People who curl their lashes at home want a lasting bend in the whole upper lash line from one short squeeze. They need a small scissor-type eyelash curler, worked with the thumb and one finger of one hand, in front of a mirror. They hold the squeeze for 5 to 20 seconds, once or twice a day. The tool must not cut or pinch lashes, and it must bite evenly from corner to corner. It must not rattle or flop about when picked up. Whatever wears against the lashes must be easy to change by hand, without tools or glue. The tool lives in a damp bathroom and is wiped with alcohol.

This is a cheap article sold in large numbers, so cost matters more than anything except safety at the eye.

The maker has presses, multi-slides, wire formers that can flatten wire ends, cold heading, machining, resistance welding, rubber and plastics moulding, tumbling, plating and painting, and buys standard hardware.

| Need | Target or limit |
|---|---|
| Yearly volume | 500,000 |
| Lash line curled at once, straight across | at least 25 mm |
| Curve of the lash line to be followed | 17 to 22 mm radius |
| Opening for the lashes, everywhere | at least 6.5 mm |
| Width of the head | at most 42 mm |
| Overall length | at most 115 mm |
| Mass | at most 25 g |
| Hard squeeze or pull | 10 N on each grip, no lasting bend |
| Force on the lashes at that squeeze | at least 30 N |
| Effort to move it empty, at the grip | at most 1 N |
| Swing of the grips, open to shut | at most 55° |
| Gap between grips when shut | at least 10 mm |
| Life | 5,000 squeezes |
| Salt spray | 24 h |

## Design

**Getting 30 N from two fingers**

Three of the targets pull against each other. The jaws must open 6.5 mm, a 10 N squeeze must become 30 N at the lashes, and the grips may swing only 55°. I start there.

The simplest tool is a pair of pliers, with one jaw hinged in front of the eye. To make 30 N from 10 N, the finger must sit three times as far from the hinge as the jaws do. In 115 mm of length that puts the hinge at most about 25 mm from the jaws. The jaw then turns about 15° while it closes 6.5 mm, so it rolls the lashes as it grips them.

I choose a slider-crank instead. A fixed upper plate sits on two posts. A carrier with a soft pad slides up the posts, driven by a link from the short arm of a hand lever. The short arm is 12.5 mm and the finger sits about 52 mm from the rivet. Near the shut position the pad rises about 13.4 mm per radian, so 10 × 52 / 13.4 gives 39 N before friction.

The short arm has little freedom. At 17 mm the force falls to about 29 N. At 10 mm, the 9 mm stroke behind a 7.5 mm opening needs 2·asin(4.5/10) = 53° of swing, and I expect about 5° more from play and flex. That is over the limit, and only a smaller opening would fit. At 12.5 mm the swing is 45°, from 24° below square to the handle to 21° above it.

**Keeping the bite even**

The jaws follow a 20 mm radius. The posts stand 32 mm apart, which leaves 28 mm between the plate's side webs for the lashes.

If the link were pinned to the carrier, the carrier could tip by about 30°, because its eyes are only 0.6 mm thick and 3 mm wide on a 2.3 mm post. I weld the link to it, so the link sets its angle. The carrier then rocks only about 3.5° over the whole stroke and meets the plate square. Its floor lies up to 17° off square to the posts, where a post takes 2.3/cos 17° + 0.6·tan 17° = 2.6 mm of the 3 mm eye. The rest is for scatter in the welded posts.

The pad is solid silicone, 20 Shore A, 3.3 mm high, and stands 1.4 mm above the carrier's walls. At 2.9 mm a hard squeeze would bring the plate within 0.2 mm of the walls, where lashes can be pinched. Lower walls would give the same room, but less grip on the pad. As drawn, the plate's edge sinks 0.8 mm into it. The pad ends the stroke, so the finger force goes into the lashes and not into a metal stop. It is 3.1 mm wide in a 2.7 mm channel, and that squeeze holds it without glue.

**A frame of three wires**

Wire suits a cheap tool with loops: there is almost no scrap, and a doubled wire makes both loop and shank. I use S355 steel at 2.3 mm for handle, posts and lever. About 400 mm of it weighs 13 g. At 3 mm the same length weighs 22 g and takes the tool to about 27 g, over the limit.

One continuous wire for the whole frame would need flats in the middle of its length, and our formers flatten only the ends. So the frame is a looped handle plus two posts, butt-welded 4 mm above the rivet. The handle's ends are coined to 0.92 × 4.5 mm and form a fork for the lever.

Those welds are the hardest-worked place in the tool. Each post pulls about 19.5 N at 14 mm to the side of its weld. With free post tops that would be 273 N·mm on a section modulus of 0.64 mm³, or 430 MPa, and the wire yields at 355. The upper plate therefore also has to hold the posts apart. With it I estimate 245 MPa over most of the weld and 345 at one corner. Each post's foot is cut long and ground level, so that it covers the fork's whole end.

The lever is a second looped wire. Just beyond its flats the two round strands carry about 480 N·mm on 2.4 mm³, which is 200 MPa.

**The pivot, and the open stop**

The coining die needs room between the lever's two flats, so they stand 1.3 mm apart. A 0.5 mm washer and an M2 wave washer at 0.8 mm fill that gap and press the flats outward against the fork. That friction stops the lever from rattling and flopping, and no return spring works against the finger. The wave washer is 1 mm high when free. At 0.7 mm it would be pressed down by 0.3 mm, and a dry pivot would take about 1.1 N at the grip, over the limit. At 0.8 mm it is pressed down by 0.2 mm, which leaves two thirds of that.

A plain rivet would clamp the fork when it is set. I use a shouldered one: its 2.1 mm shank ends against the far flat, and only a 1.7 mm tenon is spun over. The shoulder fixes the wave washer's height.

If the carrier's eyes ended the opening stroke, they would wedge on the bends at the foot of the posts, and the pull would run through the link. Instead, each lever flat ends in a square shoulder about 0.5 mm high, which meets the fork's edge first. On the shut side the shoulders stay clear for 9° beyond the nominal position, so the pad still ends a squeeze.

**Link, carrier and plate**

The link is a V of 1.6 mm wire. Its base turns in the lever's tip, and its legs pass between the posts' arms and turn up under the carrier. The lever is threaded on after bending, so its holes are 1.9 mm with flared mouths. Welding upsets each link end to 2.4 mm.

The carrier is drawn from 0.6 mm DC01, which forms easily, and its eyes are pierced after drawing. The plate is 0.8 mm S355 strip, blanked, then curved and curled on a multi-slide. Its tabs wrap the posts and are spot-welded, because each must hold nearly 20 N along a smooth wire.

At this volume each piece gets its own tooling: wire formers for handle, posts, lever and link; in-line drilling for handle and lever, with trimming strokes for the lever's tip, waist and shoulders; press tools for the strip parts; cold heading for the rivet; injection for the pad. Only the two stainless washers are bought.

**Order of assembly**

The posts are welded to the handle in one fixture that holds them parallel. The lever's flats are pinched together, slipped along the link like a key onto a ring, and let go, and the washers go between them. This group enters the fork and is riveted. The carrier slides down the posts and is welded to the link. The plate follows, is set to height in a fixture and welded. The whole tool then gets 20 µm of nickel and chrome, which also covers the welds. The pivot is worked free and oiled, and the pad is pressed in by hand.

**Against the brief**

- Volume: not shown. The processes suit 500,000 a year, but the cycle times of welding and riveting must be worked out. Cost: not costed, and needed before release.
- Lash line: met, 28 mm across (at least 25) on a 20 mm radius (17 to 22).
- No cut or pinched lashes: not shown. The plate's working edge is still drawn square; it must be rounded, then tried on lashes.
- Opening: met, about 7.5 mm (at least 6.5) at the middle, where it is smallest.
- Head width: met, 37.7 mm over the carrier (at most 42).
- Length: met as drawn, about 103 mm from thumb loop to the plate's top edge. The longer handle must stay within 115 mm.
- Mass: met, 18 g (at most 25).
- Force on the lashes: missed when dry, to be tested when oiled. It is 39 N before friction, but the carrier's eyes also press sideways on the posts with about 30 N. By estimate, friction there and at the pivot leaves only just 30 N when oiled, and less when dry. Lever and handle must both be longer, by as much as a test of dry friction asks, for the finger can push only as hard as the thumb holds against it. That soon takes the post welds past 355 MPa, so handle and posts then need a steel that is still stronger after welding.
- 10 N without lasting bend: to be tested both ways. By estimate it holds as drawn, but with almost nothing in hand at one corner of the post welds.
- Empty effort: within 1 N by estimate at nominal sizes only, about 0.3 N while the pivot is oiled and 0.7 N dry, as alcohol wipes may leave it. Lever, link, carrier and pad together weigh 8 g, or 0.08 N, so even the oiled pivot keeps the lever from flopping. But the wave washer gets only the height that the rivet's shank leaves over three flats and a washer. With 0.1 mm less, a dry pivot is back at 1.1 N, over the limit; with 0.1 mm more, half the friction is left, about 0.15 N when oiled. The shank, flats and washer must therefore be held closer than that together, and effort and flopping tested over their scatter.
- Rattle: not shown. The lever is held, but the link has 0.3 mm of play in it and the carrier's eyes up to 0.7 mm on the posts. If samples rattle, these holes must be tighter, and the welded posts held closer to suit the eyes.
- Swing: met as drawn, 45° (at most 55°). The 50° or so that I expect under a hard squeeze is to be measured.
- Gap between grips: met, about 19 mm at the finger loop's neck (at least 10).
- Even bite, lasting curl, pad change by hand, life and salt spray: to be tested. Plating is thinnest inside the joints.

Some weak spots stay open. Rivet play is 0.1 mm nominally and may reach 0.2 mm; the wave washer hides it. With bad scatter the carrier's eyes can touch the post bends just before the shoulders bear, so the bends must sit lower or the posts be held closer. A hard squeeze should sink the plate about 0.9 mm, 0.5 mm short of the carrier's walls. Longer grips will sink it deeper: the handle can grow by 12 mm within the limit, and a lever longer by as much adds 12/52, or 23%, to the force, which makes it about 1.1 mm. That is to be tested, and a worn pad must be changed before lashes get pinched there. The loops are 15.7 and 13 mm wide inside, which suits fingertips but not broad joints; whether that will do is for the buyer to say.

**Dry joints and a square edge**

The model that follows doesn't have the longer lever and handle yet, nor the stronger steel of handle and posts, nor the rounded edge of the plate. All three hold up the release.

design.py (build123d, millimetres) builds the pieces and their assembly, and ends with product, the parts list, where each made piece names the folder of its shop programs. Its other words: bodies: what moves as one, the first standing still; joins: how the copies of a body hold; joints: a tree, each at 0 in the pose drawn; holds_by: the pair that keeps a setting, or hand, or load; stops: copies that meet at the end of a range; loops: pins that close a linkage; order: each copy with the way it comes from, and how far; show: about six seconds of the product at work; stands: false if it is held, hung or bolted down; set: formed after fitting; along: threaded on before the wire is fixed; yearly: how many are made in a year; spec: the ratings, loads, sizes and flows of such a product.

FILE: design.py
"""Eyelash curler, wire scissor type. The rivet is the origin, the handle's shank runs down z, the jaws bulge toward +x."""
from math import atan2, cos, degrees, hypot, radians, sin, sqrt, tan

from build123d import *


# Wire of handle, posts and lever, and the flats that are coined on it
WIRE = 2.3
FLAT_T, FLAT_W, RUN_OUT = 0.4 * WIRE, 1.96 * WIRE, 1.2 * WIRE
STRAND_Y = WIRE / 2 + 0.02  # two strands side by side
LOOP_Y = STRAND_Y / 3  # a loop winds across from one strand to the other

# The coining die needs room between the lever's two flats. A washer and a wave washer fill it, and press the flats against the fork
WASHER_D, WASHER_BORE, WASHER_T = 5, 2.2, 0.5  # M2; the wave washer is drawn flat, as thick as the plain one
WAVE_H = 0.8  # fitted height of the wave washer, which is 1 high when free; its friction keeps the lever from falling
ARM_GAP = WASHER_T + WAVE_H
ARM_Y, ARM_FACE = (ARM_GAP + WIRE) / 2, ARM_GAP / 2 + FLAT_T

# Pivot: a shoulder rivet. The far flat is staked against its shoulder, which sets the wave washer's height
RIVET_HEAD_D, RIVET_HEAD_H, RIVET_RIM = 3.3, 1, 0.2
PIVOT_HOLE, PIVOT_PLAY = 2.2, 0.1
TENON_D, STAKE_D, STAKE_H = 1.7, 2.6, 0.5
FORK_Y, RIVET_GRIP = ARM_FACE + FLAT_T / 2, 2 * (ARM_FACE + FLAT_T)
RIVET_D, RIVET_L = PIVOT_HOLE - PIVOT_PLAY, RIVET_GRIP - FLAT_T

# Handle. The bender coins only a wire's ends, so the frame is three wires, butt-welded above the rivet
FORK_TOP, FORK_FLAT = 4, 7.4
JOGGLE_TOP, JOGGLE_FOOT, JOGGLE_R = 7, 12.5, 10  # the strands draw together below a fork that is as wide as the lever's flats need
HANDLE_L, THUMB_W, THUMB_SHOULDER, THUMB_NECK = 59, 18, 41, 36.5
THUMB_RADII = (8.8, 8.8, 11, 5.5)

# Posts
POST_Y, POST_FOOT, POST_L, POST_LEAN = 16, 20.5, 20.4, 7
SHOULDER_Y, SHOULDER_Z, SHOULDER_R = 14.4, 18.8, 5  # where the spreading arm turns up
GUIDE_UP, GUIDE_R = 3.6, 3  # the straight guide begins so far up the post; the carrier's eyes come down to this bend
ROOT_Y, ROOT_STOCK = FORK_Y - 0.1, 0.25  # the slanted root is cut long, so that its ground foot covers the whole end of the fork
POST_FLAT, POST_CHAMFER = 0.8, 0.3

# Lever: x runs from the rivet to the crank, the tip lies at -x
LEVER_OPEN = 20  # the tip points so far below the rivet
CRANK_ARM, TIP_L, TIP_R = 12.5, 15, 2.2
LEVER_FLAT = 16.5  # each flat ends in a square shoulder, which meets the fork's edge as the open stop
WAIST_X, WAIST_W, WAIST_R = -7.5, 3, 3.5  # the waist is trimmed from one long flat, not left round
LINK_HOLE, LINK_FLARE = 1.9, 0.3  # its countersunk mouths let the link's bends pass
CRANK_X, CRANK_ANGLE, CRANK_R = 13.4, 50.5, 9
SHANK_L, FINGER_W, FINGER_SHOULDER, FINGER_NECK = 49, 15.3, 34, 27.4
FINGER_RADII = (6, 8.8, 9, 7.5)

# Jaws: x = 0 between the eyes, z = 0 under the carrier's floor
JAW_R, JAW_APEX, JAW_TILT = 20, 9.2, 9
JAW_CENTRE = JAW_APEX - JAW_R
EYE_OPEN = 3.7  # up the posts from their feet
CARRIER_T, CHANNEL_W, WALL_H, RIM_H, FLOOR_R = 0.6, 2.7, 2.5, 1.3, 0.5
WALL_END, WALL_RAMP = 3.9, 1.2  # x at which the wall starts to fall to the rim, and the length of that slope
EYE_BACK, EYE_BLEND = 1, 2  # the rim's middle lies so many degrees past the post
EYE_HOLE = 3  # room for the carrier to rock with the link, and for the scatter of the welded posts
PAD_H, PAD_R, PAD_ANGLE = 3.3, 0.5, 49  # stands 1.4 above the walls, so that a hard squeeze stays clear of them
PAD_W = CHANNEL_W + 0.4  # solid section, 20 Shore A, squeezed 13% by the channel
INDENT = 0.8

# Link, in the jaws' coordinates
LINK_WIRE, LINK_TOP_Y = 1.6, 8
LINK_BASE_Y, LINK_BASE_R = 3, 2
COLLAR_D, COLLAR_H = 2.4, 0.7  # welding upsets each end, once the lever is threaded on
KNEE, KNEE_R = (-2.5, 2.6, -12), 6
ELBOW, ELBOW_R = (6, 6.1, -7.7), 2.5

# Upper plate, in the coordinates of the shut jaws
PLATE_T, CORNER_R, BAND_ANGLE = 0.8, 0.9, 42  # the band also holds the posts apart under a squeeze
SCALLOP_PITCH, CREST_R, VALLEY_R = 14, 5, 1  # degrees from crest to crest
TOP_EDGE = (5.6, 6.3, 5.4, 6.1, 5, 5.5, 4.6)  # heights of valleys and crests in turn, from the middle outward
TAB_H, TAB_DOWN, CURL_ANGLE, TAB_TAIL = 4.5, 0.9, 210, 0.9  # the post stands TAB_DOWN above its tab
CURL_BORE = WIRE + 0.1  # slides over the post; the welding electrodes close it

SWING_SHUT, SWING_OPEN = 41, -4  # of the lever, from where it is drawn
SWING_CLEAR = 50  # the shoulders clear the fork so far, so that the pad ends a squeeze
POSE = 20

# Slider-crank: link and carrier are the rod, the eyes on the posts are the slider
POST_AXIS = Pos(0, 0, POST_FOOT) * Rot(0, POST_LEAN, 0)
POST_UP = Plane(POST_AXIS).z_dir
EYE = POST_AXIS.position + POST_UP * EYE_OPEN


def tip(swing):
    """The link's hole in the lever."""
    return Vector(-CRANK_ARM, 0, 0).rotate(Axis.Y, swing - LEVER_OPEN)


def jaw(swing):
    """Where the carrier stands."""
    rod, to_tip = EYE - tip(0), tip(swing) - POST_AXIS.position
    along = to_tip.dot(POST_UP)
    eye = POST_AXIS.position + POST_UP * (along + sqrt(rod.length**2 - to_tip.length**2 + along**2))
    rock = rod.get_signed_angle(eye - tip(swing), Vector(0, 1, 0))
    return Pos(eye) * Rot(0, rock - JAW_TILT, 0) * Pos(0, 0, -CARRIER_T / 2)


def on_arc(y):
    """x of the jaws' middle line."""
    return JAW_CENTRE + sqrt(JAW_R**2 - y**2)


def on_shank(along, out, y):
    """A corner of the lever beyond its crank."""
    return Vector(CRANK_X, 0, 0) + Vector(along, y, out).rotate(Axis.Y, CRANK_ANGLE)


def near_side(corners):
    return [(x, -y, z) for x, y, z in corners]


OPEN, SHUT = jaw(0), jaw(SWING_SHUT)
EDGE_Z = CARRIER_T + PAD_H - INDENT  # the plate's working edge
CURL_R = (CURL_BORE + PLATE_T) / 2
TAB = SHUT.inverse() * POST_AXIS * Pos(0, POST_Y, POST_L - TAB_DOWN - TAB_H)
TAB_FOOT, TAB_HEAD = TAB.position, (TAB * Pos(0, 0, TAB_H)).position

# The plate's band runs out in a short land, and turns into a web that passes inside the post
WEB_Y, BAND = POST_Y - CURL_R, radians(BAND_ANGLE)
SET_BACK = (CORNER_R + PLATE_T / 2) * tan(radians(90 - BAND_ANGLE) / 2)
LAND = (WEB_Y - JAW_R * sin(BAND)) / cos(BAND) - SET_BACK
WEB_X = JAW_CENTRE + JAW_R * cos(BAND) - (LAND + SET_BACK) * sin(BAND) - SET_BACK

# Wire paths: the corners, and the radius at each bend
FORK = [(0, FORK_Y, FORK_TOP), (0, FORK_Y, -JOGGLE_TOP), (0, STRAND_Y, -JOGGLE_FOOT)]
THUMB = [(0, -STRAND_Y, -HANDLE_L), (-THUMB_W, -LOOP_Y, -HANDLE_L), (-THUMB_W, LOOP_Y, -THUMB_SHOULDER), (0, STRAND_Y, -THUMB_NECK)]
HANDLE_PATH = (near_side(FORK) + THUMB + FORK[::-1], [JOGGLE_R, JOGGLE_R, *THUMB_RADII, JOGGLE_R, JOGGLE_R])
ARM = [(-TIP_L, ARM_Y, 0), (CRANK_X, ARM_Y, 0)]
FINGER = [on_shank(SHANK_L, 0, -STRAND_Y), on_shank(SHANK_L, FINGER_W, -STRAND_Y),
          on_shank(FINGER_SHOULDER, FINGER_W, -STRAND_Y), on_shank(FINGER_NECK, 0, STRAND_Y)]
LEVER_PATH = (near_side(ARM) + FINGER + ARM[::-1], [CRANK_R, *FINGER_RADII, CRANK_R])
LINK_LEG = [(OPEN.inverse() * Pos(tip(0)) * Pos(0, LINK_BASE_Y, 0)).position, KNEE, ELBOW, (on_arc(LINK_TOP_Y), LINK_TOP_Y, 0)]
LINK_PATH = (near_side(LINK_LEG[::-1]) + LINK_LEG, [ELBOW_R, KNEE_R, LINK_BASE_R, LINK_BASE_R, KNEE_R, ELBOW_R])


def post_path(side):
    foot = Vector(0, side * POST_Y, POST_FOOT)
    root, shoulder = Vector(0, side * ROOT_Y, FORK_TOP), Vector(0, side * SHOULDER_Y, SHOULDER_Z)
    start = root + (root - shoulder).normalized() * ROOT_STOCK
    return [start, shoulder, foot + POST_UP * GUIDE_UP, foot + POST_UP * POST_L], [SHOULDER_R, GUIDE_R]


def round_wire(path, d, start=0, end=0):
    """The round part of a bent wire, which begins and ends so far from the wire's ends."""
    corners, radii = [Vector(p) for p in path[0]], path[1]
    corners[0] += (corners[1] - corners[0]).normalized() * start
    corners[-1] += (corners[-2] - corners[-1]).normalized() * end
    with BuildPart() as wire:
        with BuildLine():
            FilletPolyline(corners, radius=radii)
        with BuildSketch(Plane(corners[0], z_dir=corners[1] - corners[0])):
            Circle(d / 2)
        sweep()
    return wire.part


def coined_end(end, length, flush=False):
    """A wire's flattened end and its run-out; the plane end looks along the wire."""
    with BuildPart() as flat:
        with BuildSketch(end.offset(length)):
            with Locations((0, flush * (WIRE - FLAT_T) / 2)):
                Rectangle(FLAT_W, FLAT_T)
        with BuildSketch(end.offset(length + RUN_OUT)):
            Circle(WIRE / 2)
        loft()
        extrude(flat.faces().sort_by(Axis(end.origin, end.z_dir))[0], amount=length)
    return flat.part


def make_handle():
    with BuildPart() as handle:
        add(round_wire(HANDLE_PATH, WIRE, FORK_FLAT + RUN_OUT, FORK_FLAT + RUN_OUT))
        for side in (-1, 1):
            add(coined_end(Plane((0, side * FORK_Y, FORK_TOP), x_dir=(1, 0, 0), z_dir=(0, 0, -1)), FORK_FLAT))
        with BuildSketch(Plane.XZ):
            Circle(PIVOT_HOLE / 2)
        extrude(amount=RIVET_GRIP, mode=Mode.SUBTRACT)
        with BuildSketch(Plane.XZ):
            Circle(TENON_D / 2)
        extrude(amount=-RIVET_GRIP, mode=Mode.SUBTRACT)
    return handle.part


def make_post(side):
    path = post_path(side)
    root, shoulder = path[0][:2]
    with BuildPart() as post:
        add(round_wire(path, WIRE, start=POST_FLAT + RUN_OUT))
        chamfer(post.faces().sort_by(Axis.Z)[-1].edges(), POST_CHAMFER)
        add(coined_end(Plane(root, x_dir=(1, 0, 0), z_dir=shoulder - root), POST_FLAT))
        split(bisect_by=Plane.XY.offset(FORK_TOP))  # ground level for the butt weld
    return post.part


def make_near_post():
    return make_post(-1)


def make_far_post():
    return make_post(1)


def make_lever():
    with BuildPart() as lever:
        add(round_wire(LEVER_PATH, WIRE, LEVER_FLAT + RUN_OUT, LEVER_FLAT + RUN_OUT))
        for side in (-1, 1):
            add(coined_end(Plane((-TIP_L, side * ARM_Y, 0), x_dir=(0, 0, side), z_dir=(1, 0, 0)), LEVER_FLAT, flush=True))
        fillet(lever.edges().filter_by(Axis.Y).group_by(Axis.X)[0], TIP_R)
        with BuildSketch(Plane.XZ):
            Circle(PIVOT_HOLE / 2)
            with Locations((WAIST_X, 0)), GridLocations(0, WAIST_W + 2 * WAIST_R, 1, 2):
                Circle(WAIST_R)
        extrude(amount=WIRE, both=True, mode=Mode.SUBTRACT)
        for side in (-1, 1):
            with Locations(Plane((-CRANK_ARM, side * ARM_FACE, 0), z_dir=(0, side, 0))):
                CounterSinkHole(LINK_HOLE / 2, LINK_HOLE / 2 + LINK_FLARE, ARM_FACE, 90)
        # shoulders: the fork's room at both ends of its swing
        for swing in (SWING_OPEN, SWING_CLEAR):
            with BuildSketch(Rot(0, LEVER_OPEN - swing, 0)):
                with GridLocations(0, 2 * ARM_FACE + WIRE, 1, 2):
                    Rectangle(FLAT_W, WIRE)
            extrude(amount=FLAT_W, both=True, mode=Mode.SUBTRACT)
    return lever.part


def make_washer():
    with BuildPart() as washer:
        Cylinder(WASHER_D / 2, WASHER_T, align=(Align.CENTER, Align.CENTER, Align.MIN))
        Hole(WASHER_BORE / 2)
    return washer.part


def make_link():
    corners = [Vector(p) for p in LINK_PATH[0]]
    with BuildPart() as link:
        add(round_wire(LINK_PATH, LINK_WIRE))
        for end, elbow in (corners[:2], corners[:-3:-1]):
            for down, d in ((0, COLLAR_D), (COLLAR_H, 0.9 * LINK_WIRE)):
                with BuildSketch(Plane(end + (elbow - end).normalized() * down)):
                    Circle(d / 2)
            loft()
        split(bisect_by=Plane.XY, keep=Keep.BOTTOM)
    return link.part


def tray(wall, height):
    """The carrier as drawn, to its outside (wall 0) or to its inside: a curved channel that widens round each post."""
    outer, eye_r = JAW_R + CHANNEL_W / 2 + CARRIER_T - wall, hypot(JAW_CENTRE, POST_Y)
    inner, end = 2 * JAW_R - outer, degrees(atan2(POST_Y, -JAW_CENTRE)) + EYE_BACK
    with BuildPart() as body:
        with BuildSketch(Plane((JAW_CENTRE, 0, wall))) as plan:
            with BuildLine():
                a, b = CenterArc((0, 0), outer, -end, 2 * end), CenterArc((0, 0), inner, -end, 2 * end)
                Line(a @ 0, b @ 0)
                Line(a @ 1, b @ 1)
            make_face()
            with PolarLocations(eye_r, 2, -end, 2 * end, endpoint=True):
                Circle(outer - eye_r)
            fillet([v for v in plan.vertices() if abs(hypot(v.X, v.Y) - inner) < 0.001], EYE_BLEND + wall)
        extrude(amount=height - wall)
        fillet(body.edges().group_by(Axis.Z)[0], FLOOR_R + CARRIER_T - wall)
    return body.part


def make_carrier():
    with BuildPart() as carrier:
        add(tray(0, WALL_H))
        add(tray(CARRIER_T, WALL_H), mode=Mode.SUBTRACT)
        with BuildSketch(Plane.XZ):
            Polygon((WALL_END, WALL_H), (JAW_CENTRE, WALL_H), (JAW_CENTRE, RIM_H), (WALL_END - WALL_RAMP, RIM_H), align=None)
        extrude(amount=2 * POST_Y, both=True, mode=Mode.SUBTRACT)
        with BuildSketch():
            with GridLocations(0, 2 * POST_Y, 1, 2):
                Circle(EYE_HOLE / 2)
        extrude(amount=WALL_H, mode=Mode.SUBTRACT)
    return carrier.part


def make_pad():
    with BuildPart() as pad:
        with BuildSketch(Pos(JAW_CENTRE, 0, CARRIER_T) * Rot(90, -PAD_ANGLE, 0)):
            with Locations((JAW_R, PAD_H / 2)):
                RectangleRounded(PAD_W, PAD_H, PAD_R)
        revolve(axis=Axis((JAW_CENTRE, 0, 0), (0, 0, 1)), revolution_arc=2 * PAD_ANGLE)
    return pad.part


def make_plate():
    with BuildPart() as plate:
        # band, with its bend into the web
        with BuildSketch(Plane.XY.offset(EDGE_Z)):
            with BuildLine():
                band = CenterArc((JAW_CENTRE, 0), JAW_R, 0, BAND_ANGLE)
                land = PolarLine(band @ 1, LAND, direction=band % 1)
                JernArc(land @ 1, land % 1, CORNER_R + PLATE_T / 2, 90 - BAND_ANGLE)
            trace(line_width=PLATE_T)
        extrude(amount=max(TOP_EDGE))
        # scallops
        with BuildSketch(Plane.YZ.offset(JAW_APEX + PLATE_T)):
            with BuildLine():
                edge = [(JAW_R * sin(radians(k * SCALLOP_PITCH / 2)), EDGE_Z + TOP_EDGE[abs(k)]) for k in range(-1, len(TOP_EDGE))]
                top = FilletPolyline(*edge, (POST_Y, edge[-1][1]), radius=[(VALLEY_R, CREST_R)[k % 2] for k in range(len(TOP_EDGE))])
                Polyline(top @ 1, (POST_Y, JAW_R), (edge[0][0], JAW_R), top @ 0)
            make_face()
        extrude(amount=-JAW_R, mode=Mode.SUBTRACT)
        # web
        with BuildSketch(Plane.XZ.offset(-WEB_Y)):
            Polygon((WEB_X, EDGE_Z), (WEB_X, EDGE_Z + TOP_EDGE[-1]), (TAB_HEAD.X, TAB_HEAD.Z), (TAB_FOOT.X, TAB_FOOT.Z), align=None)
        extrude(amount=PLATE_T / 2, both=True)
        # tab, curled round the post
        with BuildSketch(TAB):
            with BuildLine():
                curl = CenterArc((0, 0), CURL_R, -90, -CURL_ANGLE)
                PolarLine(curl @ 1, TAB_TAIL, direction=curl % 1)
            trace(line_width=PLATE_T)
        extrude(amount=TAB_H)
        mirror(about=Plane.XZ)
    return plate.part


def rivet_body():
    """The rivet from its domed head to its shoulder."""
    with BuildPart() as body:
        with BuildSketch(Plane.XZ):
            with BuildLine():
                crown = TangentArc((0, RIVET_HEAD_H), (RIVET_HEAD_D / 2, RIVET_RIM), tangent=(1, 0))
                Polyline(crown @ 1, (RIVET_HEAD_D / 2, 0), (RIVET_D / 2, 0), (RIVET_D / 2, -RIVET_L), (0, -RIVET_L), crown @ 0)
            make_face()
        revolve(axis=Axis.Z)
    return body.part


def make_rivet():
    down = (Align.CENTER, Align.CENTER, Align.MAX)
    with BuildPart() as rivet:
        add(rivet_body())
        with Locations((0, 0, -RIVET_L)):
            Cylinder(TENON_D / 2, FLAT_T, align=down)
        with Locations((0, 0, -RIVET_GRIP)):
            Cylinder(STAKE_D / 2, STAKE_H, align=down)
        fillet(rivet.edges().group_by(Axis.Z)[0], 0.8 * STAKE_H)
    return rivet.part


PIVOT_Z = (HANDLE_L - THUMB_RADII[0]) * cos(radians(POSE)) + THUMB_RADII[0] * (1 - sin(radians(POSE))) + WIRE / 2
TOOL = Pos(0, 0, PIVOT_Z) * Rot(0, POSE, 0)


def at(point):
    return list((TOOL * Pos(point)).position)


def way(direction):
    return list(Vector(direction).rotate(Axis.Y, POSE))


if __name__ == "__main__":
    assembly = Compound(children=[
        TOOL * make_handle(),  # Handle-1
        TOOL * make_near_post(),  # Near post-1
        TOOL * make_far_post(),  # Far post-1
        TOOL * Rot(0, -LEVER_OPEN, 0) * make_lever(),  # Lever-1
        TOOL * Pos(0, -RIVET_GRIP / 2, 0) * Rot(90, 0, 0) * make_rivet(),  # Rivet-1
        TOOL * Pos(0, ARM_GAP / 2, 0) * Rot(90, 0, 0) * make_washer(),  # Washer-1
        TOOL * Pos(0, WASHER_T - ARM_GAP / 2, 0) * Rot(90, 0, 0) * make_washer(),  # Wave washer-1
        TOOL * OPEN * make_link(),  # Link-1
        TOOL * OPEN * make_carrier(),  # Carrier-1
        TOOL * OPEN * make_pad(),  # Pad-1
        TOOL * SHUT * make_plate(),  # Upper plate-1
    ])

WIRE_STEEL = "structural steel S355"
PLATE_STEEL = "structural steel S355"
CARRIER_STEEL, RIVET_STEEL = "steel DC01", "cold-heading steel C10C"
product = {
    "name": "Eyelash curler",
    "yearly": 500000,
    "pieces": {
        "Handle": {"folder": "handle", "material": WIRE_STEEL, "finish": "chrome"},
        "Near post": {"folder": "near_post", "material": WIRE_STEEL, "finish": "chrome"},
        "Far post": {"folder": "far_post", "material": WIRE_STEEL, "finish": "chrome"},
        "Lever": {"folder": "lever", "material": WIRE_STEEL, "finish": "chrome"},
        "Link": {"folder": "link", "material": WIRE_STEEL, "finish": "chrome", "set": True},
        "Carrier": {"folder": "carrier", "material": CARRIER_STEEL, "finish": "chrome"},
        "Upper plate": {"folder": "upper_plate", "material": PLATE_STEEL, "finish": "chrome"},
        "Pad": {"folder": "pad", "material": "silicone", "finish": "#9c9da0 rubber"},
        "Rivet": {"folder": "rivet", "material": RIVET_STEEL, "finish": "chrome", "set": True},
        "Washer": {"bought": "flat washer 2.2 x 5 x 0.5", "material": "stainless steel 304", "finish": "stainless steel", "grams": 0.06},
        "Wave washer": {"bought": "DIN137 M2", "material": "stainless spring steel 301", "finish": "stainless steel"},
    },
    "bodies": {
        "frame": ["Handle-1", "Near post-1", "Far post-1", "Upper plate-1", "Rivet-1", "Washer-1", "Wave washer-1"],
        "lever": ["Lever-1"],
        "jaw": ["Link-1", "Carrier-1", "Pad-1"],
    },
    "joins": [
        # Resistance butt welds over the fork's whole section, in one fixture that holds both posts parallel
        ["Near post-1", "Handle-1", "weld"],
        ["Far post-1", "Handle-1", "weld"],
        ["Link-1", "Carrier-1", "weld"],  # resistance butt welds under the floor
        ["Upper plate-1", "Near post-1", "weld"],  # slid to its height in a fixture, then each tab is spot welded
        ["Upper plate-1", "Far post-1", "weld"],
        ["Rivet-1", "Handle-1", "stake"],
        ["Pad-1", "Carrier-1", "press"],  # by hand; it pulls out for a refill
    ],
    "joints": [
        {"name": "squeeze", "type": "hinge", "on": "frame", "moves": "lever", "at": at((0, 0, 0)), "axis": [0, 1, 0],
         "range": [SWING_OPEN, SWING_SHUT], "holds_by": ["Wave washer-1", "Lever-1"]},
        {"name": "link", "type": "hinge", "on": "lever", "moves": "jaw", "at": at(tip(0)), "axis": [0, 1, 0]},
    ],
    "loops": [{"between": ["frame", "jaw"], "type": "slot", "at": at(EYE), "axis": [0, 1, 0], "along": way(POST_UP)}],

    "stops": [
        {"joint": "squeeze", "at": SWING_SHUT, "between": ["Pad-1", "Upper plate-1"]},
        {"joint": "squeeze", "at": SWING_OPEN, "between": ["Lever-1", "Handle-1"]},
    ],
    "order": [
        {"put": ["Handle-1"]},
        {"put": ["Near post-1", "Far post-1"], "from": way((0, 0, 1)), "travel": 10},
        # With its two flats pinched together, the lever's tip is slipped along the bent link like a key onto a ring; let go, they take the washers
        {"group": "linkage", "steps": [
            {"put": ["Link-1"]},
            {"put": ["Lever-1"], "along": "Link-1"},
            {"put": ["Washer-1"], "from": [0, 0, -1], "travel": 6},
            {"put": ["Wave washer-1"], "from": [0, 0, -1], "travel": 6}]},
        {"put": ["@linkage"], "from": way((0, 0, 1)), "travel": 65},
        {"put": ["Rivet-1"], "from": [0, -1, 0], "travel": 10},
        {"put": ["Carrier-1"], "from": way(POST_UP), "travel": 25},
        {"put": ["Upper plate-1"], "from": way(POST_UP), "travel": 12},
        # The tool is plated here, and its pivot worked free and oiled, before the pad goes in
        {"put": ["Pad-1"], "path": [way(Plane(OPEN).z_dir * 2.5), way(Plane(OPEN).x_dir * 20)]},
    ],

    "show": [
        {"move": {"squeeze": SWING_SHUT}, "seconds": 1.5},
        {"move": {"squeeze": SWING_SHUT}, "seconds": 1},
        {"move": {"squeeze": SWING_OPEN}, "seconds": 1.2},
        {"move": {"squeeze": SWING_SHUT}, "seconds": 1.2},
        {"move": {"squeeze": 0}, "seconds": 1.1},
    ],
    "stands": False,  # held in the hand
    "spec": {"grams": 18, "loads": [{"joint": "squeeze", "newtons": 10}]},  # a hard squeeze is 10 N on each handle
}
